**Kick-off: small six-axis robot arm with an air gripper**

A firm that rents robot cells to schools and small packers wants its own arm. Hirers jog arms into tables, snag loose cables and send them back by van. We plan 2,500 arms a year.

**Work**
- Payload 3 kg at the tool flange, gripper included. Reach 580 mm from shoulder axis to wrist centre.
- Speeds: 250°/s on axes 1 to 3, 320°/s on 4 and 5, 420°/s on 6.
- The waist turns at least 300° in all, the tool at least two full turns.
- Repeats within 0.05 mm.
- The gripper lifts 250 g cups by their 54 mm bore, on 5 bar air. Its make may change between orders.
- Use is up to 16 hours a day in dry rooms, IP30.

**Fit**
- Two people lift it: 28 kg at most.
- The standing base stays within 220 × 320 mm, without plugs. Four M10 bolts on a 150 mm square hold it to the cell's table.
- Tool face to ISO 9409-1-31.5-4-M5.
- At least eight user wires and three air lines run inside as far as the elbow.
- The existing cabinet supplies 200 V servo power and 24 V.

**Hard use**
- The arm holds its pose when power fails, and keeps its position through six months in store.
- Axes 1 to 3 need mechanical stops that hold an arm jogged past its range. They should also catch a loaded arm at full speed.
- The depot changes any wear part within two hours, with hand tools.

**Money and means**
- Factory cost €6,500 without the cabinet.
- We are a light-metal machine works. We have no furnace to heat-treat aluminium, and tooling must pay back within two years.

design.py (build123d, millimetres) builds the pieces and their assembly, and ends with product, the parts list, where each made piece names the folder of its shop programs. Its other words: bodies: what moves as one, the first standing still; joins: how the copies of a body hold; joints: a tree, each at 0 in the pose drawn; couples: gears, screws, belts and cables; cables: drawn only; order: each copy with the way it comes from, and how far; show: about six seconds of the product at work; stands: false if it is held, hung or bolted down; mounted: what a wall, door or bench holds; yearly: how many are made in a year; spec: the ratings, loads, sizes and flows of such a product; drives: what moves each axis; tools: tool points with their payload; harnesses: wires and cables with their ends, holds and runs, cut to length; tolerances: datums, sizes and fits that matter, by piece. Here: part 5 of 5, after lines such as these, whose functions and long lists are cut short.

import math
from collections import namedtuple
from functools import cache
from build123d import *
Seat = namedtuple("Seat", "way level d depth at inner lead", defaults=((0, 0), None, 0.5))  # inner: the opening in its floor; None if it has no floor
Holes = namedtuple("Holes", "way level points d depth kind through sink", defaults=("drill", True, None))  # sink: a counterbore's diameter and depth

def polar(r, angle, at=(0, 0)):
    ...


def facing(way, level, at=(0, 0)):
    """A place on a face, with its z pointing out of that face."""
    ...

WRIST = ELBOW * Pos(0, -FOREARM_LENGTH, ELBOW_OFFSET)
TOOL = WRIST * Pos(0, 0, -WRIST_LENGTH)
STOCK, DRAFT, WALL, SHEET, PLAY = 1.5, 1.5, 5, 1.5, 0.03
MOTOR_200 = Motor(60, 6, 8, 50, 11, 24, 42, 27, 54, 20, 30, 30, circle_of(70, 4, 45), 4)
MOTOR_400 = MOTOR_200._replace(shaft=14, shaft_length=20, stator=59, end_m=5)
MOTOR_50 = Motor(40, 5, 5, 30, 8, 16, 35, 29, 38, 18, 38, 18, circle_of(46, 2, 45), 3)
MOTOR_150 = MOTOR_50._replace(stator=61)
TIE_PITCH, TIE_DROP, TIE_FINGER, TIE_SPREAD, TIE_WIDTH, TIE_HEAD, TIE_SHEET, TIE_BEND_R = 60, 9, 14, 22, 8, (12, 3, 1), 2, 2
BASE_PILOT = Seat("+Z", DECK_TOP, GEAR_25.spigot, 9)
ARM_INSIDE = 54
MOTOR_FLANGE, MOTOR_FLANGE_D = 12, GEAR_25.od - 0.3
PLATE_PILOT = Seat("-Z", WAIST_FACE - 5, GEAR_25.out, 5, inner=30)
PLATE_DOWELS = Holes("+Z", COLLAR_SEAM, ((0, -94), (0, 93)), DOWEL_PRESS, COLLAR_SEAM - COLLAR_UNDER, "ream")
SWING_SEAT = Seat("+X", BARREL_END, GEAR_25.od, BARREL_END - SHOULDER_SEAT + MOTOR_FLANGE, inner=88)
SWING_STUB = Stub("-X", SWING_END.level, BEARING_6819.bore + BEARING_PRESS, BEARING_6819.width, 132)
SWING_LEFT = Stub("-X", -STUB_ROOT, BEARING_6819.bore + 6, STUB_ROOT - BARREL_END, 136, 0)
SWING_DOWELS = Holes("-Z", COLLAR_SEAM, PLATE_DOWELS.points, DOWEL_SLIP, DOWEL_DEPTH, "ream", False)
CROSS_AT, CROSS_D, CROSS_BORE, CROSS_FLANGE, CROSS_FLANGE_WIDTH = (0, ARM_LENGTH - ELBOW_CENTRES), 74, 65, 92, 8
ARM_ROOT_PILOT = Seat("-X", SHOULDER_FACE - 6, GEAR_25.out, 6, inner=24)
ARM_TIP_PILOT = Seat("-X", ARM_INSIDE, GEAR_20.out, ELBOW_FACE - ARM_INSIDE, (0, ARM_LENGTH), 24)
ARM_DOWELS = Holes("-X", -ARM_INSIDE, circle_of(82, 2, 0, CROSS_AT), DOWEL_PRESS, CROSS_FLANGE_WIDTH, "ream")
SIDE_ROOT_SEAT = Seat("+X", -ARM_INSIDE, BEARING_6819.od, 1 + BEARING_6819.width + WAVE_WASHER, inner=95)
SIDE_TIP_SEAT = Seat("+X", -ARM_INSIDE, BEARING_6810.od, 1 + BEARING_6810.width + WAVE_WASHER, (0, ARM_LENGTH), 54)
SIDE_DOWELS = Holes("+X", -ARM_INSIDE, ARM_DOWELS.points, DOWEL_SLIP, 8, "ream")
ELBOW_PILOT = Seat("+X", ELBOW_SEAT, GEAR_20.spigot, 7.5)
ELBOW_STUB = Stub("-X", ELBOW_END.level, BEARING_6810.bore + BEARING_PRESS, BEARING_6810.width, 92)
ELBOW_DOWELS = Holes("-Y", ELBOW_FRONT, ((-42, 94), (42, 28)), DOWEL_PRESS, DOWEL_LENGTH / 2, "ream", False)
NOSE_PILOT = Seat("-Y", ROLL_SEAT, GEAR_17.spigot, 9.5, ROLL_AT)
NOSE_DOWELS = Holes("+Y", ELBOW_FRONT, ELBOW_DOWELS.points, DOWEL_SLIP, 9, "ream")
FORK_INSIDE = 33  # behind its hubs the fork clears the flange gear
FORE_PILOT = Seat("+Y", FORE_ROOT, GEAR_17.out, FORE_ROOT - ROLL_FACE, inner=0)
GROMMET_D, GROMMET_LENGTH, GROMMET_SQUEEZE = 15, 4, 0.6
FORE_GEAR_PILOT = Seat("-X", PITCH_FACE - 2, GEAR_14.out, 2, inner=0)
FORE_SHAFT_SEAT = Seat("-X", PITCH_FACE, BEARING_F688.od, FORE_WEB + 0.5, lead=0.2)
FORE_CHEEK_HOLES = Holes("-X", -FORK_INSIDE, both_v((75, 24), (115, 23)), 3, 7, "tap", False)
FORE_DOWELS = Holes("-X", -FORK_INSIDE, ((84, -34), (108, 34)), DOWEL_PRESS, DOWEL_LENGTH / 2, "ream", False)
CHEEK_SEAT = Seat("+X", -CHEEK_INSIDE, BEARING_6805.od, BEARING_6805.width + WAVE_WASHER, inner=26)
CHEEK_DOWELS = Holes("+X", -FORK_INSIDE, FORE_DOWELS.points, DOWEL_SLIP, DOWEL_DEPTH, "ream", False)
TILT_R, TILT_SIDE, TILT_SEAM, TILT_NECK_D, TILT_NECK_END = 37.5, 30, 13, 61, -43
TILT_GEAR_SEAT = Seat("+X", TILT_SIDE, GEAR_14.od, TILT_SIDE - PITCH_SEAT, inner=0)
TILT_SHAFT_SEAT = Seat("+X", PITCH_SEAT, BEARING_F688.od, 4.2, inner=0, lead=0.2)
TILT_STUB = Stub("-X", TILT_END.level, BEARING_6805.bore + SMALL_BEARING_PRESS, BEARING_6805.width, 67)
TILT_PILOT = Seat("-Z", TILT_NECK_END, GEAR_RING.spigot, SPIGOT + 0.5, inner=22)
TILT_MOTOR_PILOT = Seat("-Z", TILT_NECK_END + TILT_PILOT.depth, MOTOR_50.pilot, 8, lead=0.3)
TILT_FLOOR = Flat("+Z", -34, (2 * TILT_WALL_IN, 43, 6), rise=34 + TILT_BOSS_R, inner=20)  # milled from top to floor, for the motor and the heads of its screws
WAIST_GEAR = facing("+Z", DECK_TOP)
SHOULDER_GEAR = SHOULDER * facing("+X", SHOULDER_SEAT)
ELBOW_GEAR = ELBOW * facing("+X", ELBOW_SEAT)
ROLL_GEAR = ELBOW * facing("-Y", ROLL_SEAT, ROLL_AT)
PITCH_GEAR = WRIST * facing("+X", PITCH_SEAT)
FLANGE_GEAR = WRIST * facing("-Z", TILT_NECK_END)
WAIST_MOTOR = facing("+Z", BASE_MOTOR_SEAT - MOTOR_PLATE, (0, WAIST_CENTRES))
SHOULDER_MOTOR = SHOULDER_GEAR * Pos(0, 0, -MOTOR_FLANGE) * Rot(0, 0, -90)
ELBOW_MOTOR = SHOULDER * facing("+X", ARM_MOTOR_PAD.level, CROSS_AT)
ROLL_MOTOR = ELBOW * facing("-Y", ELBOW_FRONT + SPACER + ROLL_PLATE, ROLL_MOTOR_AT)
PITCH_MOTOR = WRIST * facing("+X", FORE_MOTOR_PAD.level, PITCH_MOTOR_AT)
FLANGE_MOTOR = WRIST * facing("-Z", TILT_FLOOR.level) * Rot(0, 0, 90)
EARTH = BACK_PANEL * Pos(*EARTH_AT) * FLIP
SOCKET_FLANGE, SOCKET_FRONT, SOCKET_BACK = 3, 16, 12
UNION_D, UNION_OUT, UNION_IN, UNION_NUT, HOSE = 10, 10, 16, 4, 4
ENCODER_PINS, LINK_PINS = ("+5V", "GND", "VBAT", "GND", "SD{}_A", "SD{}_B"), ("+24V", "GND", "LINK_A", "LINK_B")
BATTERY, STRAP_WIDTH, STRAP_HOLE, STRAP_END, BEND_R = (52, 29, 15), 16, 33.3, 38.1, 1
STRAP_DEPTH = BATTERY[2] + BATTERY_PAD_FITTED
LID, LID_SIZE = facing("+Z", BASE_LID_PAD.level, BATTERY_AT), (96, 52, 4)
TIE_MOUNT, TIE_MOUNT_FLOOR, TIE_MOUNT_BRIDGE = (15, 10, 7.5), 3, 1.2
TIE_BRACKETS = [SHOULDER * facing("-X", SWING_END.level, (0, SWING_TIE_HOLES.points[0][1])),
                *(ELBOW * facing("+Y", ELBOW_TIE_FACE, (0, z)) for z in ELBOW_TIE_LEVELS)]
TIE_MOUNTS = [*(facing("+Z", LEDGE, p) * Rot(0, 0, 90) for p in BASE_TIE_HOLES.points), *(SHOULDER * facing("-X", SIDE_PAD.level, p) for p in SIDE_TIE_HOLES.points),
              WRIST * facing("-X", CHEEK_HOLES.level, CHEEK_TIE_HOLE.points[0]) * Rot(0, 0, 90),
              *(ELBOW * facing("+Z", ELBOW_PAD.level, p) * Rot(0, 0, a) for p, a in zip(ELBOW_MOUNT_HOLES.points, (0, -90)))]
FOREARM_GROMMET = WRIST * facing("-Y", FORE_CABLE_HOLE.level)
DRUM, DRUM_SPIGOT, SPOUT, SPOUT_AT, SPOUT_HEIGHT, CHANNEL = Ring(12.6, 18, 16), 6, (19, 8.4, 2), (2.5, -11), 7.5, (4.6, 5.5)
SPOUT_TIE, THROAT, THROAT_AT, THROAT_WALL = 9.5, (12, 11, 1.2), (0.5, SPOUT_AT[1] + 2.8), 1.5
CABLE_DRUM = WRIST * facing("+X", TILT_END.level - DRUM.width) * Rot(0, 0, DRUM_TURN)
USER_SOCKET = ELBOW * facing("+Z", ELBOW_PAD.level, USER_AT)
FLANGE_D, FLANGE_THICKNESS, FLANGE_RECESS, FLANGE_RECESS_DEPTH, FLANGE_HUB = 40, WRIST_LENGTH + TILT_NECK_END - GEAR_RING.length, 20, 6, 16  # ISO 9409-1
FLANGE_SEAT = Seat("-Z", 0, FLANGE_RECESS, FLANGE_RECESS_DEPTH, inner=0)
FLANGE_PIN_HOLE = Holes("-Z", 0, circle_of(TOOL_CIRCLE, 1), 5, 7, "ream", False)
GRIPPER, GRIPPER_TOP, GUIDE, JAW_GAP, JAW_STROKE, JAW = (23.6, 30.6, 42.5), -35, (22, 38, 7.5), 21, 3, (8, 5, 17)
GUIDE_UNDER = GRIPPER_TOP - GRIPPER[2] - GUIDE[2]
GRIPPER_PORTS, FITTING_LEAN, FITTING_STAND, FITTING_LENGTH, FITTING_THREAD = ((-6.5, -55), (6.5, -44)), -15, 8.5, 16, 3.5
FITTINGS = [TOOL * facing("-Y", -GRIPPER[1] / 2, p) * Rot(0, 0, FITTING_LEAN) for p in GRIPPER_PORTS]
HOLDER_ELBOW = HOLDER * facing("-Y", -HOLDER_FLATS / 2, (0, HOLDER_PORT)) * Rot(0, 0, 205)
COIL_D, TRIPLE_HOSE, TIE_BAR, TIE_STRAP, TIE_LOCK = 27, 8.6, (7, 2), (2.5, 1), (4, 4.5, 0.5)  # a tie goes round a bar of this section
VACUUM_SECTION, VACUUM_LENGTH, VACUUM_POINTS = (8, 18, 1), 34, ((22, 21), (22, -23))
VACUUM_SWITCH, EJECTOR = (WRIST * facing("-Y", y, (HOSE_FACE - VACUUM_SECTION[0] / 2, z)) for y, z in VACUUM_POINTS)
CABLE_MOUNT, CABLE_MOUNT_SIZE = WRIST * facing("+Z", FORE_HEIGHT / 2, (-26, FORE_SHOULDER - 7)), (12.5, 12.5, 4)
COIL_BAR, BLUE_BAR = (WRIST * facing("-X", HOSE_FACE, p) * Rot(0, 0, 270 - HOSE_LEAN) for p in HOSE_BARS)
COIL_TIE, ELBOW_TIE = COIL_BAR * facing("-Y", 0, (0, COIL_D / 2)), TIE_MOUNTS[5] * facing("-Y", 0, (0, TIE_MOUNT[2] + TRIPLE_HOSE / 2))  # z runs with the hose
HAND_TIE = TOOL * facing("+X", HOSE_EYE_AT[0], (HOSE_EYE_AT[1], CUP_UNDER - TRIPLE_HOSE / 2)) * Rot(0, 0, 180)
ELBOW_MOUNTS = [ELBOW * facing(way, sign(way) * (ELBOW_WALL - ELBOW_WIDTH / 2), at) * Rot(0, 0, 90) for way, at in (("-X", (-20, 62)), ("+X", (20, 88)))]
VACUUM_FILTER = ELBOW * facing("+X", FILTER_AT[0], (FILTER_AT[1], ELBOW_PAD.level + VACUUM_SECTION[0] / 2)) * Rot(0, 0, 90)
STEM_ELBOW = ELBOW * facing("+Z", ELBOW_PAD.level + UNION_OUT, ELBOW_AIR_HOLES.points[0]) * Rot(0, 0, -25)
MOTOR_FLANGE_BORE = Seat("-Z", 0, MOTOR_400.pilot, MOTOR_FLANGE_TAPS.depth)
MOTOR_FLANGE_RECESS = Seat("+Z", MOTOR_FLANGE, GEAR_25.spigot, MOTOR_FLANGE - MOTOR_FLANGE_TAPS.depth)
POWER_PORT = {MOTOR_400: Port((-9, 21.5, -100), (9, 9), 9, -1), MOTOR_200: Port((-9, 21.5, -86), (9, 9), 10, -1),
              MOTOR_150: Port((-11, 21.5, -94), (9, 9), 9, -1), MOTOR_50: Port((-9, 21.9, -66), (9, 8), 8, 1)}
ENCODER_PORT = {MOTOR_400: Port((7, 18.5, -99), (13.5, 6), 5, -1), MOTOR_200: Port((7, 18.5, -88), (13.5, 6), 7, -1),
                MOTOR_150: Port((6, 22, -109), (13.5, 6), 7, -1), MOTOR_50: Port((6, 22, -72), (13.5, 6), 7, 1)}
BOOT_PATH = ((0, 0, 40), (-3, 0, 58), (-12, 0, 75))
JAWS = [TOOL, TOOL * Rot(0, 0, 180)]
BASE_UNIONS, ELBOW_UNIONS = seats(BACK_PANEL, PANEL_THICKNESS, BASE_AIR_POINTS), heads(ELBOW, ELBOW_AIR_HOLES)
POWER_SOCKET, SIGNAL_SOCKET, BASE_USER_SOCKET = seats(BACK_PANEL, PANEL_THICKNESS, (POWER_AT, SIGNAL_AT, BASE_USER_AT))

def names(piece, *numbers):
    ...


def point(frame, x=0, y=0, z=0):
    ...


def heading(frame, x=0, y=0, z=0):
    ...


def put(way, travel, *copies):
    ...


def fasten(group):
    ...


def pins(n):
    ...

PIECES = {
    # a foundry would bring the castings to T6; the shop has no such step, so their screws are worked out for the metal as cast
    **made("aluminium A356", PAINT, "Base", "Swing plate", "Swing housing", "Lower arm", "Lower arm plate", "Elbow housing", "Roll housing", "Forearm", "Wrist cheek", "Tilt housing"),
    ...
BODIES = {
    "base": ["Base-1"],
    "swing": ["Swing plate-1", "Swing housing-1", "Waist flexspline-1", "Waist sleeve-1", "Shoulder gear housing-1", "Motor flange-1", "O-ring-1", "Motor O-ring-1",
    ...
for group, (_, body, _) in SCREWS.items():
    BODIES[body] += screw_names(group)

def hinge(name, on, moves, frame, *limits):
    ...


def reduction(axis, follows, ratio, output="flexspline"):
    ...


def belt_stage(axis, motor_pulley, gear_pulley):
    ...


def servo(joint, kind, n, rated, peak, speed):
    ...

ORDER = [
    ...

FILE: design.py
    put("+X", 20, "Wrist cover-1"), fasten("right wrist cover"), put("-X", 20, "Wrist cover-2"), fasten("left wrist cover"),
    put("-Z", 20, "Gripper adapter-1"), fasten("adapter"),
    {"group": "suction cup", "steps": [{"put": ["Cup holder-1"]}, put("+Z", 20, "Air elbow-3"), put("+Y", 20, "Suction cup-1")]},
    put("+Y", 30, "@suction cup"), put("-Y", 45, "Holder screw-1"),
    put("-X", 40, "Gripper body-1", *names("Gripper jaw", 1, 2)), fasten("gripper"), put("-Y", 20, *names("Air elbow", 1, 2)),
    put("-Y", 20, "Gripper finger-1"), fasten("front finger"), put("+Y", 20, "Gripper finger-2"), fasten("rear finger"),
    put("-X", 20, *names("Hose plate spacer", 1, 2)), put("-X", 20, "Hose plate-1"), fasten("hose plate"),  # with its two ties threaded, and still open
    put("-X", 20, "Vacuum ejector-1", "Vacuum switch-1"), fasten("vacuum units"),
    put("+Z", 30, "Vacuum filter-1", *names("Tie mount", 6, 7)), fasten("vacuum filter"), fasten("hose mounts"),
    put("+Z", 30, "Stem elbow-1", "Adhesive mount-1"), put("+Z", 30, "User plug-1", "Plug boot-1"),
    {"put": ["Elbow tie-1", "Coil tie-1", "Hose tie-1"], "in_place": "tied"},
]

# ---------------------------------------------------------------- wiring
# Rails, all from the controller cabinet, whose stop circuit cuts the drives and lets the brakes fall:
#   motor phases, 200 V, one servo amplifier an axis, by the power socket: 2.4 A on axes 1 and 2, 1.6 A on 3 and 4, 0.6 A on 5 and 6; three times that at peak
#   protective earth, 0.75 mm2 to the connector plate and to every motor, each bolted bare to its link: 0.05 ohm of wire to the wrist
#   brakes, 24 V, one output an axis, by the signal socket: 0.3 A each
#   logic, 24 V 0.15 A with the RS-485 link, by the signal socket to the encoder board, which is fused at 0.25 A
#   encoders, 5 V 70 mA each and one screened RS-485 pair each, from the encoder board; 3.6 V from the battery while the power is off
#   ten user wires, 49 V 0.5 A, and four air lines, 5 bar, from the base to the top of the elbow
# The phases share no plug with a low-voltage wire, and as far as the elbow no bundle.
MOTORS = {1: ("Arm", 1, MOTOR_400, WAIST_MOTOR), 2: ("Arm", 2, MOTOR_400, SHOULDER_MOTOR), 3: ("Elbow", 1, MOTOR_200, ELBOW_MOTOR),
          4: ("Roll", 1, MOTOR_150, ROLL_MOTOR), 5: ("Wrist", 1, MOTOR_50, PITCH_MOTOR), 6: ("Wrist", 2, MOTOR_50, FLANGE_MOTOR)}
PHASES = {MOTOR_400: ("AWG20", 2.4), MOTOR_200: ("AWG22", 1.6), MOTOR_150: ("AWG22", 1.6), MOTOR_50: ("AWG26", 0.6)}
ARM_AXES, WRIST_AXES, FLEX = (1, 2, 3, 4), (5, 6), "PTFE flex 600 V"
USER_COLOURS = "white brown green yellow grey pink blue red black violet".split()
PLUGGED = {4: {"after": "@roll drive"}}  # from the back of the elbow


def motor_plug(on, by, frame, port):
    return {"on": on, "by": by, "at": point(frame, *port.at), "out": heading(frame, z=port.way), "row": heading(frame, x=1)}


def motor_ends(axes):
    return {f"motor{axis}": motor_plug(f"{kind} motor-{n}", "Micro-Fit 2x2", frame, POWER_PORT[m]) | PLUGGED.get(axis, {})
            for axis, (kind, n, m, frame) in MOTORS.items() if axis in axes}


def encoder_ends(axes):
    return {f"encoder{axis}": motor_plug(f"{kind} motor encoder-{n}", "JST GH 8", frame, ENCODER_PORT[m]) | PLUGGED.get(axis, {})
            for axis, (kind, n, m, frame) in MOTORS.items() if axis in axes}


def wrist_pins(end, axis, count):
    """A plug that two wrist axes share, and the pins that come before this one's."""
    return end, count * WRIST_AXES.index(axis)


def phase_wires(axis, start, end):
    size, amps = PHASES[MOTORS[axis][2]]
    leads = [(f"U{axis}", size, "red", amps), (f"V{axis}", size, "white", amps), (f"W{axis}", size, "black", amps), ("PE", "0.75 mm2", "green-yellow", 0)]
    return [[net, *(f"{name}.{before + pin}" for name, before in (start, end)), f"{gauge} {FLEX} {colour}", a] for pin, (net, gauge, colour, a) in enumerate(leads, 1)]


def supply_wires(start, end):
    return [[net, *(f"{name}.{before + pin}" for name, before in (start, end)), f"AWG28 {FLEX} {colour}", a]
            for pin, (net, colour, a) in enumerate(zip(ENCODER_PINS, ("red", "black", "brown"), (0.07, 0.07, 0.001)), 1)]


def brake_wires(axis, start, end):
    return [[net, *(f"{name}.{before + pin}" for name, before in (start, end)), f"AWG26 {FLEX} {colour}", 0.3] for pin, net, colour in ((1, f"BRAKE{axis}", "yellow"), (2, "BRAKE_0V", "blue"))]


def behind_encoder(end):
    return end[0], end[1] + len(ENCODER_PINS)


def data_pair(axis, start, end):
    return {"kind": "2x0.08 screened twisted robot cable, PTFE 600 V", "d": 2, "from": start[0], "to": end[0],
            "cores": [[ENCODER_PINS[pin - 1].format(axis), str(start[1] + pin), str(end[1] + pin), colour, a] for pin, colour, a in ((5, "blue", 0.02), (6, "white", 0.02), (4, "screen", 0))]}


def user_wires(start, end):
    return [[f"USER{pin}", f"{start}.{pin}", f"{end}.{pin}", f"AWG28 {FLEX} {colour}", 0.5] for pin, colour in enumerate(USER_COLOURS, 1)]


def socket_end(on, drawn, by, frame):
    return {"on": on, "drawn": drawn, "by": by, "at": point(frame, z=-SOCKET_BACK), "out": heading(frame, z=-1)}


def hose_end(on, frame, z):
    return {"on": on, "by": "fitting", "at": point(frame, z=z), "out": heading(frame, z=math.copysign(1, z))}


def air_ends(lines):
    return {**{f"air in{n}": hose_end(f"Air union-{n}", BASE_UNIONS[n - 1], -UNION_IN) for n in lines},
            **{f"air out{n}": hose_end(f"Air union-{n + 4}", ELBOW_UNIONS[n - 1], -UNION_IN) for n in lines}}


def air_lines(lines):
    return [{"kind": "PU hose 4x2.5", "d": HOSE, "from": f"air in{n}", "to": f"air out{n}"} for n in lines]


PLUG_PAIRS = {"power": ("Micro-Fit 2x4", -28), "signal": ("Micro-Fit 2x8", 9), "user": ("Micro-Fit 2x5", 32)}  # tied along the low bracket, under the elbow cover


def plug_pair(name, side, mates):
    by, x = PLUG_PAIRS[name]
    return {"on": "Tie bracket-2", "by": by, "at": point(TIE_BRACKETS[1], x, -TIE_WIDTH / 2 - 5, -6), "out": heading(TIE_BRACKETS[1], z=side), "row": [1, 0, 0], "mates": mates}


def on_mount(n, bundle):
    return {"tie": f"Tie mount-{n}", "at": point(TIE_MOUNTS[n - 1], z=TIE_MOUNT[2] + bundle / 2), "along": heading(TIE_MOUNTS[n - 1], y=1)}


def on_adhesive(n, place, bundle):
    return {"tie": f"Adhesive mount-{n}", "at": point(place, z=CABLE_MOUNT_SIZE[2] + bundle / 2), "along": heading(place, y=1)}


def on_bracket(n, side, bundle):
    place = TIE_BRACKETS[n - 1]
    return {"tie": f"Tie bracket-{n}", "at": point(place, side * TIE_SPREAD / 2, TIE_DROP + bundle / 2, -TIE_FINGER / 2), "along": heading(place, z=1)}


# The harnesses come finished and tested: their plugs pass the hollow shafts, and the round sockets' inserts clip into their shells from behind.
# Over the joints the wires lie loose and greased, so that each twists by itself; the screened pairs, the stiffest of them, bear 1000 degrees a metre.
# At the waist the bundles rise along the axis from the bottom plate: 165 degrees on 200 mm, or 825 a metre. At the elbow they cross the whole barrel in a half turn,
# which takes a third of the 90 degrees by bending: 60 degrees on 85 mm, or 700 a metre. A hose twists over all its free length, by 360 and 220 a metre; it bears 450.
# To change the waist belt, power and signal are unplugged at the connector plate and passed through it; for the roll belt, the wrist harness is unplugged under the elbow cover.
POWER_ENDS = {axis: (f"motor{axis}", 0) if axis in ARM_AXES else wrist_pins("wrist", axis, 4) for axis in MOTORS}
SIGNAL_ENDS = {axis: (f"encoder{axis}", 0) if axis in ARM_AXES else wrist_pins("wrist", axis, 8) for axis in MOTORS}
POWER_HARNESS = {
    "name": "Power", "after": "@arm plate",
    "ends": {"socket": socket_end("Connector plate-1", "Power socket-1", "M40 25", POWER_SOCKET) | {"amps": 7},
             "earth": {"on": "Earth stud-1", "by": "ring M4", "at": point(EARTH), "out": [1, 0, 0], "row": [0, -1, 0]},
             "wrist": plug_pair("power", 1, "Wrist.power"), **motor_ends(ARM_AXES), **air_ends((3, 4))},
    "holds": {"base": on_mount(1, 10.5), "shoulder": on_bracket(1, 1, 10), "arm": on_mount(4, 9.5), "elbow": on_bracket(2, -1, 11), "hoses": on_adhesive(3, ELBOW_MOUNTS[1], 8)},
    "runs": [
        ["socket", 140, [-30, 135, 66], [-12, 118, 62], [-6, 120, 36], "base"], ["socket", 65, [-24, 145, 66], [-24, 160, 79], "earth"],
        ["air in3", 135, [32, 135, 52], [10, 118, 62], [-8, 122, 36], "base"], ["air in4", 145, [46, 134, 50], [16, 114, 60], [-8, 120, 36], "base"],
        ["base", 85, [-50, 112, 24], [-38, 96, 12], [-18, 92, 7], "motor1"],
        ["base", 455, [-53, 104, 26], [-44, 55, 16], [-26, 10, 11], [-7, 2, 34], [-4, 4, 120], [-4, 4, 192], [-6, 9, 234], "shoulder"],
        ["shoulder", 85, [-76, 22, 262], [-74, 33, 285], "motor2"],
        ["shoulder", 225, [-92, 7, 280], [-88, 7, 340], [-77, 14, 400], "arm"],
        ["arm", 115, [-74, 10, 462], [-72, -4, 450], [-64, -8, 428], "motor3"],
        ["arm", 280, [-80, 14, 500], [-82, 10, 548], [-62, 6, 562], [-20, 4, 530], [2, 12, 538], [-4, 32, 576], "elbow"],
        ["elbow", 65, [-20, 77, 596], "wrist"], ["elbow", 135, [-16, 80, 602], [-24, 55, 618], "motor4"],
        ["elbow", 150, [-20, 80, 615], [-28, 58, 654], "hoses"], ["hoses", 108, "air out3"], ["hoses", 92, "air out4"],
    ],
    "wires": [*(wire for axis, end in POWER_ENDS.items() for wire in phase_wires(axis, ("socket", 4 * axis - 4), end)), ["PE", "socket.25", "earth.1", "0.75 mm2 green-yellow"]],
    "cables": air_lines((3, 4)),
}
SIGNAL_HARNESS = {
    "name": "Signal", "after": "@arm plate",
    "ends": {"socket": socket_end("Connector plate-1", "Signal socket-1", "M17 17", SIGNAL_SOCKET), "link": {"board": "Encoder board-1", "ref": "J7"},
             "user in": socket_end("Connector plate-1", "Signal socket-2", "M17 17", BASE_USER_SOCKET) | {"keyed": "its key stands in another position"},
             **{f"channel{axis}": {"board": "Encoder board-1", "ref": f"J{axis}", "keyed": "numbered sleeve"} for axis in MOTORS},
             "wrist": plug_pair("signal", 1, "Wrist.signal"), "user": plug_pair("user", 1, "User.plug"), **encoder_ends(ARM_AXES), **air_ends((1, 2))},
    "holds": {"board": {"at": [2, 112, 84], "along": [0, 0, 1]},
              "base": on_mount(2, 11), "shoulder": on_bracket(1, -1, 10.5), "arm": on_mount(3, 10), "elbow": on_bracket(2, 1, 12), "hoses": on_bracket(3, 1, 8)},
    "runs": [
        ["socket", 130, [8, 135, 76], [-2, 122, 56], [6, 124, 32], "base"], {"via": ["socket", 100, [0, 148, 68], [-42, 144, 82], "link"], "cover": "twisted"},
        ["user in", 130, [36, 135, 72], [10, 126, 58], [8, 124, 32], "base"],
        ["air in1", 135, [-4, 138, 48], [-18, 128, 58], [-20, 128, 34], "base"], ["air in2", 135, [10, 138, 48], [-10, 132, 56], [-14, 130, 32], "base"],
        *([f"channel{axis}", length, [0.6 * (13 * axis - 45.5), 128, 104], "board"] for axis, length in zip(MOTORS, (80, 72, 68, 68, 72, 80))), ["board", 78, [4, 118, 42], "base"],
        ["base", 102, [52, 112, 24], [42, 94, 14], [20, 89, 7], "encoder1"],
        ["base", 455, [53, 104, 26], [44, 55, 16], [26, 8, 11], [7, -2, 34], [4, -4, 120], [4, -4, 192], [-4, -9, 234], "shoulder"],
        ["shoulder", 70, [-81, -2, 260], [-83, 12, 274], "encoder2"],
        ["shoulder", 225, [-92, -7, 280], [-88, -7, 340], [-77, -14, 400], "arm"],
        ["arm", 125, [-76, -10, 465], [-76, 6, 450], [-64, 7, 427], "encoder3"],
        ["arm", 284, [-83, -12, 500], [-82, -8, 548], [-62, -6, 562], [-15, -12, 530], [12, -4, 540], [12, 28, 578], "elbow"],
        ["elbow", 70, [16, 77, 596], "wrist"], ["elbow", 65, [21, 77, 596], "user"], ["elbow", 125, [4, 80, 602], [-4, 55, 618], "encoder4"],
        ["elbow", 82, [11, 80, 606], "hoses"], ["hoses", 140, "air out1"], ["hoses", 122, "air out2"],
    ],
    "wires": [*(wire for axis, end in SIGNAL_ENDS.items() for wire in supply_wires((f"channel{axis}", 0), end) + brake_wires(axis, ("socket", len(LINK_PINS) + 2 * axis - 2), behind_encoder(end))),
              *([net, f"socket.{pin}", f"link.{pin}", f"AWG24 PTFE {colour}", 0.15] for pin, (net, colour) in enumerate(zip(LINK_PINS, ("red", "black", "blue", "white")), 1)),
              *user_wires("user in", "user")],
    "cables": [*(data_pair(axis, (f"channel{axis}", 0), end) for axis, end in SIGNAL_ENDS.items()), *air_lines((1, 2))],
}
# Axis 5 winds and unwinds a loop under the left wrist cover, as a clock spring does. The pitch motor's leads reach out of the forearm, where they are plugged.
WRIST_HARNESS = {
    "name": "Wrist", "after": "Cable drum-1",
    "ends": {"power": plug_pair("power", -1, "Power.wrist"), "signal": plug_pair("signal", -1, "Signal.wrist"), **motor_ends(WRIST_AXES), **encoder_ends(WRIST_AXES)},
    "holds": {"elbow": on_bracket(3, -1, 6), "cheek": on_mount(5, 4.2), "tilt": {"at": point(WRIST, -TILT_SIDE - 2, -2), "along": [1, 0, 0]},
              "forearm": {"by": "Forearm grommet-1", "at": point(FOREARM_GROMMET, z=GROMMET_LENGTH / 2), "along": heading(FOREARM_GROMMET, z=1), "after": "Forearm grommet-1"},
              "drum": {"tie": "Cable drum-1", "at": point(CABLE_DRUM, SPOUT_TIE, SPOUT_AT[1], CHANNEL[1] - CHANNEL[0] / 2), "along": heading(CABLE_DRUM, x=1)}},
    "runs": [
        ["power", 140, [-30, 28, 628], [-18, 52, 654], [-11, 76, 644], "elbow"], ["signal", 150, [8, 28, 628], [-4, 52, 654], [-9, 76, 644], "elbow"],
        ["elbow", 225, [0, -80, 630], [0, -140, 630], "forearm"],
        ["forearm", 150, [12, -172, 612], [28, -172, 630], [24, -190, 656], [8, -214, 655], "motor5"], ["forearm", 150, [12, -172, 610], [29, -170, 630], [20, -182, 654], [0, -198, 654], "encoder5"],
        ["forearm", 125, [-8, -182, 609], [-30, -203, 606], [-46, -220, 610], "cheek"],
        ["cheek", 227, [-46, -280, 610], [-46, -304, 605], [-47, -323, 628], [-49, -308, 654], [-51, -284, 647], [-52, -278, 628], "drum", 30, [-47, -305, 624], "tilt"],
        ["tilt", 33, [-24, -298, 637], "motor6"], ["tilt", 41, [-23, -307, 640], "encoder6"],
    ],
    "wires": [wire for axis in WRIST_AXES for start, end in [(wrist_pins("signal", axis, 8), (f"encoder{axis}", 0))]
              for wire in phase_wires(axis, wrist_pins("power", axis, 4), (f"motor{axis}", 0)) + supply_wires(start, end) + brake_wires(axis, behind_encoder(start), behind_encoder(end))],
    "cables": [data_pair(axis, wrist_pins("signal", axis, 8), (f"encoder{axis}", 0)) for axis in WRIST_AXES],
}
USER_LEAD = {
    "name": "User", "after": "@arm plate",
    "ends": {"plug": plug_pair("user", -1, "Signal.user"), "socket": socket_end("Elbow housing-1", "Signal socket-3", "M17 17", USER_SOCKET)},
    "holds": {"wall": on_adhesive(2, ELBOW_MOUNTS[0], 3)},
    "runs": [["plug", 78, "wall", 90, [35, -75, 632], "socket"]],
    "wires": user_wires("plug", "socket"),
}


def battery_plug(side, mates):
    return {"on": "Battery strap-1", "by": "JST SM 2", "at": point(LID, z=-STRAP_DEPTH - SHEET - 4), "out": [side, 0, 0], "row": [0, 1, 0], "mates": mates}


def battery_wires(start, end):
    return [[net, f"{start}.{pin}", f"{end}.{pin}", f"AWG26 {colour}", 0.01] for pin, net, colour in ((1, "CELL", "red"), (2, "GND", "black"))]


# The extension is plugged into the board on the bench and stays there. It reaches out of the battery window, so that a pack is plugged in with its lid in the hand.
BATTERY_EXTENSION = {
    "name": "Battery extension", "after": "Encoder board-1",
    "ends": {"board": {"board": "Encoder board-1", "ref": "J8"}, "plug": battery_plug(1, "Battery.plug")},
    "runs": [["board", 110, [48, 138, 100], [54, 122, 104], [50, 122, 122], [32, 132, 130], "plug"]],
    "wires": battery_wires("plug", "board"),
}
BATTERY_LEAD = {
    "name": "Battery", "after": "@strap",
    "ends": {"pack": {"on": "Backup battery-1", "by": "lead", "at": point(LID, -18, -BATTERY[1] / 2, BATTERY[2] / 2 - STRAP_DEPTH), "out": [0, -1, -1], "row": [1, 0, 0], "pitch": 2},
             "plug": battery_plug(-1, "Battery extension.plug")},
    "runs": [["pack", 55, [-26, 116, 131], [-30, 128, 129], "plug"]],
    "wires": battery_wires("pack", "plug"),
}


# ---------------------------------------------------------------- hoses and cable outside the arm
def blue_hose(start, end):
    return {"kind": "PU hose 4x2.5 blue", "d": HOSE, "from": start, "to": end}


def elbow_end(on, frame):
    return hose_end(on, frame * facing("+Y", 0, (0, FITTING_STAND)), FITTING_LENGTH)


# The valves stand in the cell. Air line 1 feeds the ejector, 2 is spare, 3 opens the gripper and 4 closes it.
VACUUM_HOSES = {
    "name": "Vacuum hoses",
    "ends": {"supply": elbow_end("Stem elbow-1", STEM_ELBOW), "ejector": hose_end("Vacuum ejector-1", EJECTOR, -VACUUM_LENGTH / 2),
             "filter": hose_end("Vacuum filter-1", VACUUM_FILTER, VACUUM_LENGTH / 2), "switch": hose_end("Vacuum switch-1", VACUUM_SWITCH, -VACUUM_LENGTH / 2)},
    "holds": {"elbow": on_mount(7, 2 * HOSE), "wrist": {"tie": "Hose plate-1", "at": point(BLUE_BAR, z=HOSE), "along": heading(BLUE_BAR, y=1)}},
    "runs": [["supply", 34, "elbow"], ["filter", 41, "elbow"],
             ["elbow", 380, [66, -30, 696], [82, -62, 712], [60, -108, 726], [17, -126, 718], [-22, -150, 702], [-55, -186, 684], "wrist"],
             ["wrist", 85, "ejector"], ["wrist", 62, "switch"]],
    "cables": [blue_hose("supply", "ejector"), blue_hose("switch", "filter")],
}
VACUUM_LINK = {
    "name": "Vacuum link",
    "ends": {"ejector": hose_end("Vacuum ejector-1", EJECTOR, VACUUM_LENGTH / 2), "switch": hose_end("Vacuum switch-1", VACUUM_SWITCH, VACUUM_LENGTH / 2)},
    "runs": [["ejector", 70, "switch"]],
    "cables": [blue_hose("ejector", "switch")],
}

SWITCH_CABLE = {
    "name": "Vacuum switch",
    "ends": {"switch": {"on": "Vacuum switch-1", "by": "lead", "at": point(VACUUM_SWITCH, 0, VACUUM_SECTION[1] / 2, VACUUM_LENGTH / 2 - 5), "out": [0, 1, 0.6]},
             "plug": {"on": "Signal socket-3", "drawn": "Plug boot-1", "by": "M17 17", "at": point(USER_SOCKET, *BOOT_PATH[-1]), "out": [-0.6, 0, 0.8]}},
    "holds": {"forearm": {"tie": "Adhesive mount-1", "at": point(CABLE_MOUNT, z=CABLE_MOUNT_SIZE[2] + 1.5), "along": [0.7, 1, 0]}},
    "runs": [["switch", 124, "forearm", 285, [-28, -150, 706], [-35, -150, 732], [-28, -110, 768], "plug"]],
    "cables": [{"kind": "3x0.14 grey robot cable", "d": 3, "from": "plug", "to": "switch",
                "cores": [["USER1", "1", "1", "brown", 0.03], ["USER2", "2", "2", "blue", 0.03], ["USER3", "3", "3", "black", 0.01]]}],
}

# The triple hose is bought heat-set into its coil, which stretches like a spring, so it is not cut and laid as a harness.
# It is tied to a screwed mount on the elbow, to the hose plate and to the hand, so that no fitting is pulled.
# The upper turns hold 0.45 m of tube, of which the roll takes 0.2; the lower hold 0.9 m, of which the flange's 400 degrees wind 0.26 round the hand.
COIL_STEPS = 4
COILS = [("forearm", 6, ((-22, -146, 694), (-55, -183, 685), (-77, -208, 660), point(COIL_TIE, z=HOSE / 2))),
         ("wrist", 12, (point(COIL_TIE, z=-HOSE / 2), (-88, -262, 578), (-91, -285, 543), (-82, -305, 519), (-58, -320, 512), (-24, -331, 528)))]
COIL_INLETS = [hose_end("Air union-7", ELBOW_UNIONS[2], UNION_OUT), hose_end("Air union-8", ELBOW_UNIONS[3], UNION_OUT), hose_end("Vacuum filter-1", VACUUM_FILTER, -VACUUM_LENGTH / 2)]
COIL_OUTLETS = [elbow_end(f"Air elbow-{n}", place) for n, place in enumerate((*FITTINGS, HOLDER_ELBOW), 1)]
INLET_BENDS = [[([-11, -71, 698], [0, -1, 0])], [([-15, -60, 706], [0, -1, 0])], [([-50, -40, 681], [0, -1, 0]), ([-30, -68, 684], [0.7, -0.7, 0])]]
OUTLET_BENDS = [[], [], [([20, -324, 544], [0.7, 0.7, 0]), ([32, -302, 556], [0, 0.9, 0.4])]]


def coil(tube, body, turns, centre):
    """Points and directions of one of three tubes that are wound side by side round a centre line."""
    line, count, r = Spline(*map(tuple, centre)), COIL_STEPS * turns, (COIL_D - HOSE) / 2
    lead, side = (line.length - 2 * HOSE) / count, Vector(1, 0, 0)
    for k in range(count):
        t = (k * lead + tube * HOSE) / line.length
        side = (side - (line % t) * side.dot(line % t)).normalized()
        frame = Plane(line @ t, side, line % t).location * Rot(0, 0, 360 * k / COIL_STEPS)
        yield [body, point(frame, r), heading(frame, 0, 1, lead * COIL_STEPS / (2 * math.pi * r))]


def tied(tube, body, tie):
    return [body, point(tie, *polar((TRIPLE_HOSE - HOSE) / 2, 90 + 120 * tube)), heading(tie, z=1)]


COILED_HOSE = [{"d": HOSE, "finish": "black plastic",
                "through": [["upper arm", inlet["at"], inlet["out"]], *(["upper arm", *bend] for bend in INLET_BENDS[tube]), tied(tube, "upper arm", ELBOW_TIE),
                            *(p for stretch in COILS for p in coil(tube, *stretch)),
                            tied(tube, "hand", HAND_TIE), *(["hand", *bend] for bend in OUTLET_BENDS[tube]), ["hand", outlet["at"], [-v for v in outlet["out"]]]]}
               for tube, (inlet, outlet) in enumerate(zip(COIL_INLETS, COIL_OUTLETS))]

# ---------------------------------------------------------------- tolerances
# Seats and stubs that share an axis lie within the play of a C3 bearing in its H7 seat; the faces of a fork keep its wave washer within 0.4.
IN_LINE, ARM_IN_LINE, LOCATED, STEP = 0.025, 0.035, 0.04, 0.05


def in_bore(f):
    return point(facing(f.way, f.level, f.points[0] if isinstance(f, Holes) else getattr(f, "at", (0, 0))), z=-2)


def at_mouth(seat):
    return point(facing(seat.way, seat.level, seat.at), seat.d / 2 + 2)


def on_step(f):
    return point(facing(f.way, f.level, f.at), f.d / 2 - 1, 0, -f.depth) if isinstance(f, Seat) else point(facing(f.way, f.level), f.d / 2 + 1, 0, -f.length)


def fit(f, position=None):
    return {"at": in_bore(f), "d": f.d, "size": "H7" if isinstance(f, Seat) else "js7", "ra": 1.6, **({"position": position} if position else {})}


def dowelled(f, position=LOCATED):
    return [{"at": in_bore(f._replace(points=[p])), "d": f.d, "size": "H7", "position": position} for p in f.points]


def drawing(datums, *features, faces=()):
    return {"general": "ISO 2768-mK", "datums": datums, "features": [*features, *({"at": at, "place": STEP} for at in faces)]}


CROSS_FACE, SPLIT_FACE = [-ARM_INSIDE, *polar(41, 15, CROSS_AT)], [-FORK_INSIDE, FORE_CHEEK_HOLES.points[0][0] + 2.5, FORE_CHEEK_HOLES.points[0][1]]
TOLERANCES = {
    "Base": drawing([at_mouth(BASE_PILOT), in_bore(BASE_PILOT)], fit(BASE_PILOT)),
    "Swing plate": drawing([on_step(PLATE_PILOT), in_bore(PLATE_PILOT)], fit(PLATE_PILOT), *dowelled(PLATE_DOWELS)),
    "Swing housing": drawing([on_step(SWING_SEAT), in_bore(SWING_SEAT)], fit(SWING_SEAT), fit(SWING_STUB, ARM_IN_LINE), *dowelled(SWING_DOWELS), faces=[on_step(SWING_STUB), on_step(SWING_LEFT)]),
    "Motor flange": drawing([at_mouth(MOTOR_FLANGE_RECESS), in_bore(MOTOR_FLANGE_RECESS)], fit(MOTOR_FLANGE_RECESS), fit(MOTOR_FLANGE_BORE, IN_LINE), faces=[[MOTOR_FLANGE_D / 2 - 2, 0, 0]]),
    "Lower arm": drawing([on_step(ARM_ROOT_PILOT), in_bore(ARM_ROOT_PILOT)], fit(ARM_ROOT_PILOT), fit(ARM_TIP_PILOT, ARM_IN_LINE), *dowelled(ARM_DOWELS), faces=[on_step(ARM_TIP_PILOT), CROSS_FACE]),
    "Lower arm plate": drawing([CROSS_FACE, in_bore(SIDE_ROOT_SEAT)], fit(SIDE_ROOT_SEAT), fit(SIDE_TIP_SEAT, ARM_IN_LINE), *dowelled(SIDE_DOWELS), faces=[on_step(SIDE_ROOT_SEAT), on_step(SIDE_TIP_SEAT)]),
    "Elbow housing": drawing([at_mouth(ELBOW_PILOT), in_bore(ELBOW_PILOT)], fit(ELBOW_PILOT), fit(ELBOW_STUB, ARM_IN_LINE), *dowelled(ELBOW_DOWELS), faces=[on_step(ELBOW_STUB)]),
    "Roll housing": drawing([at_mouth(NOSE_PILOT), in_bore(NOSE_PILOT)], fit(NOSE_PILOT), *dowelled(NOSE_DOWELS)),
    "Forearm": drawing([SPLIT_FACE, in_bore(FORE_GEAR_PILOT)], fit(FORE_GEAR_PILOT), fit(FORE_SHAFT_SEAT, IN_LINE), fit(FORE_PILOT, LOCATED), *dowelled(FORE_DOWELS, IN_LINE),
                       faces=[on_step(FORE_GEAR_PILOT)]),
    "Wrist cheek": drawing([SPLIT_FACE, in_bore(CHEEK_SEAT)], fit(CHEEK_SEAT), *dowelled(CHEEK_DOWELS, IN_LINE), faces=[on_step(CHEEK_SEAT)]),
    "Tilt housing": drawing([on_step(TILT_GEAR_SEAT), in_bore(TILT_GEAR_SEAT)], fit(TILT_GEAR_SEAT), *(fit(f, IN_LINE) for f in (TILT_SHAFT_SEAT, TILT_STUB, TILT_PILOT, TILT_MOTOR_PILOT)),
                            faces=[on_step(TILT_STUB), at_mouth(TILT_PILOT), [MOTOR_50.pilot / 2 + 2, 0, TILT_FLOOR.level]]),
    "Tool flange": drawing([at_mouth(FLANGE_SEAT), in_bore(FLANGE_SEAT)], fit(FLANGE_SEAT), *dowelled(FLANGE_PIN_HOLE), {"at": in_bore(FLANGE_SEAT), "d": FLANGE_D, "size": "h8", "position": LOCATED},
                           {"at": [0, 0, FLANGE_THICKNESS + 1], "d": FLANGE_HUB, "size": "h7", "position": LOCATED}),
    "together": [["Lower arm", "Lower arm plate"]],
}


def reach(waist, shoulder, elbow, seconds, **more):
    return {"move": {"waist": waist, "shoulder": shoulder, "elbow": elbow, "roll": 0, "pitch": -shoulder - elbow, **more}, "seconds": seconds}


def grip(stroke):
    return {"move": {"front jaw": stroke, "rear jaw": stroke}, "seconds": 0.3}


product = {
    "name": "Six-axis industrial robot arm, 3 kg, with pneumatic gripper",
    "yearly": 2500,
    "pieces": PIECES,
    "bodies": BODIES,
    "joins": [
        ["Shoulder bearing inner ring-1", "Swing housing-1", "press"], ["Elbow bearing inner ring-1", "Elbow housing-1", "press"], ["Pitch bearing inner ring-1", "Tilt housing-1", "press"],
        *([pin, host, "press"] for n, host in enumerate(("Swing plate-1", "Lower arm-1", "Elbow housing-1", "Forearm-1"), 1) for pin in pins(n)),
        *([insert, "Connector plate-1", "press"] for insert in (*names("Standoff", 1, 2, 3, 4), "Earth stud-1")),
        *([nut, "Battery strap-1", "press"] for nut in names("Clinch nut", 1, 2)),
        ["Tool pin-1", "Tool flange-1", "press"],  # m6 in the standard's H7, a light drive; the adapter's blind hole keeps it in
        ["Forearm grommet-1", "Forearm-1", "press"],
        ["User plug-1", "Signal socket-3", "press"],  # locked by its bayonet ring
        ["Stem elbow-1", "Air union-5", "press"],  # held by the union's collet, in which it can swivel
        *([f"Stop pin-{n}", host, "press"] for n, host in enumerate(("Base-1", "Swing housing-1", "Swing housing-1"), 1)), ["Elbow stop pin-1", "Lower arm plate-1", "press"],
        ["Stop ring-1", "Stop pin-1", "press"], ["Stop ring-2", "Elbow stop pin-1", "press"], ["Sealing cap-1", "Shoulder flexspline-1", "press"], ["Suction cup-1", "Cup holder-1", "press"],
        ["Battery pad-1", "Battery lid-1", "glue"],
        ["Adhesive mount-1", "Forearm-1", "glue"], *([mount, "Elbow housing-1", "glue"] for mount in names("Adhesive mount", 2, 3)),
        ["Elbow tie-1", "Tie mount-6", "tie"], ["Coil tie-1", "Hose plate-1", "tie"], ["Hose tie-1", "Gripper adapter-1", "tie"],
    ],
    "joints": [
        hinge("waist", "base", "swing", WAIST_GEAR, -165, 165),
        hinge("shoulder", "swing", "lower arm", SHOULDER_GEAR, -110, 110),
        hinge("elbow", "lower arm", "upper arm", ELBOW_GEAR, -110, 70),
        hinge("roll", "upper arm", "forearm", ROLL_GEAR, -160, 160),  # only the controller limits it, as it does the flange
        hinge("pitch", "forearm", "wrist", PITCH_GEAR, -210, 30),  # 120 each way from straight
        hinge("flange", "wrist", "hand", FLANGE_GEAR, -400, 400),
        hinge("waist input", "base", "waist input", WAIST_GEAR), hinge("waist rotor", "base", "waist rotor", WAIST_MOTOR),
        hinge("shoulder rotor", "swing", "shoulder rotor", SHOULDER_MOTOR),
        hinge("elbow input", "lower arm", "elbow input", ELBOW_GEAR), hinge("elbow rotor", "lower arm", "elbow rotor", ELBOW_MOTOR),
        hinge("roll input", "upper arm", "roll input", ROLL_GEAR), hinge("roll rotor", "upper arm", "roll rotor", ROLL_MOTOR),
        hinge("pitch input", "forearm", "pitch input", PITCH_GEAR), hinge("pitch rotor", "forearm", "pitch rotor", PITCH_MOTOR),
        hinge("flange rotor", "wrist", "flange rotor", FLANGE_MOTOR),
        *({"name": name, "type": "slide", "on": "hand", "moves": name, "at": point(jaw, 0, -JAW_GAP / 2, GUIDE_UNDER), "axis": heading(jaw, y=1), "range": [0, JAW_STROKE]}
          for name, jaw in zip(("front jaw", "rear jaw"), JAWS)),
    ],
    "couples": [
        reduction("Waist", "input", -100), belt_stage("Waist", "Waist motor pulley-1", "Waist gear pulley-1"),
        reduction("Shoulder", "rotor", -120),
        reduction("Elbow", "input", 101, "gear housing"), belt_stage("Elbow", "Elbow pulley-1", "Elbow pulley-2"),
        reduction("Roll", "input", -50), belt_stage("Roll", "Roll motor pulley-1", "Roll gear pulley-1"),
        reduction("Pitch", "input", -80), belt_stage("Pitch", "Pitch pulley-1", "Pitch pulley-2"),
        reduction("Flange", "rotor", -50),
    ],
    # No more than the gear's rating, nor than the motor's torque x ratio x 0.8 (0.75 behind a belt); a motor's peak is three times its rating.
    # The seals of the hollow shafts first take 0.5 N m (waist) and 0.25 N m (roll): (1.27 - 0.5) x 100 x 0.75 = 58, and (0.48 x 36 / 28 - 0.25) x 50 x 0.75 = 13.8.
    # At rated torque and full speed together the roll asks 0.39 N m at 3430 rpm, 141 W, of which its seals take 70.
    "drives": [
        servo("waist", "Arm", 1, 48, 143, 250), servo("shoulder", "Arm", 2, 67, 167, 250), servo("elbow", "Elbow", 1, 40, 82, 250),
        servo("roll", "Roll", 1, 9.6, 28, 320), servo("pitch", "Wrist", 1, 5.4, 16, 320), servo("flange", "Wrist", 2, 3.7, 12, 420),
        # one piston moves both jaws together, with 34 N each as they close and 45 N as they open; each is listed with its share
        *({"joint": name, "by": ["Gripper body-1", f"Gripper jaw-{n}"], "rated": 34, "peak": 45, "speed": 60} for n, name in ((1, "front jaw"), (2, "rear jaw"))),
    ],
    "tools": [{"on": "Tool flange-1", "at": point(TOOL), "payload_kg": 3}],  # at the flange; the gripper counts toward it, and itself holds about 0.3 kg
    "order": ORDER,
    "harnesses": [POWER_HARNESS, SIGNAL_HARNESS, WRIST_HARNESS, USER_LEAD, BATTERY_EXTENSION, BATTERY_LEAD, VACUUM_HOSES, VACUUM_LINK, SWITCH_CABLE],
    "cables": COILED_HOSE,
    "show": [
        reach(70, 20, 20, 1.0), grip(JAW_STROKE), reach(70, 48, 22, 0.6), grip(1), reach(70, 20, 20, 0.6),
        reach(0, -15, -10, 1.0, roll=60, pitch=-40, flange=60),
        reach(-100, 20, 20, 1.2, flange=-45), reach(-100, 48, 22, 0.6), grip(JAW_STROKE), reach(-100, 20, 20, 0.5), reach(0, 0, 0, 1.0, flange=0), grip(0),
    ],
    "tolerances": TOLERANCES,
    "stands": False,
    "mounted": ["Base-1"],
    "spec": {"grams": 25300, "watts": 250, "ip": 30, "mates": [["Tool flange-1", "PCD 31.5"], ["Base-1", "holes 150"]],  # 25 kg of robot, and the gripper
             "flows": [{"of": "air", "bar": 5, "in": point(BASE_UNIONS[1], z=UNION_OUT - 1), "out": point(ELBOW_UNIONS[1], z=UNION_OUT - 1), "bore": 2}]},
}
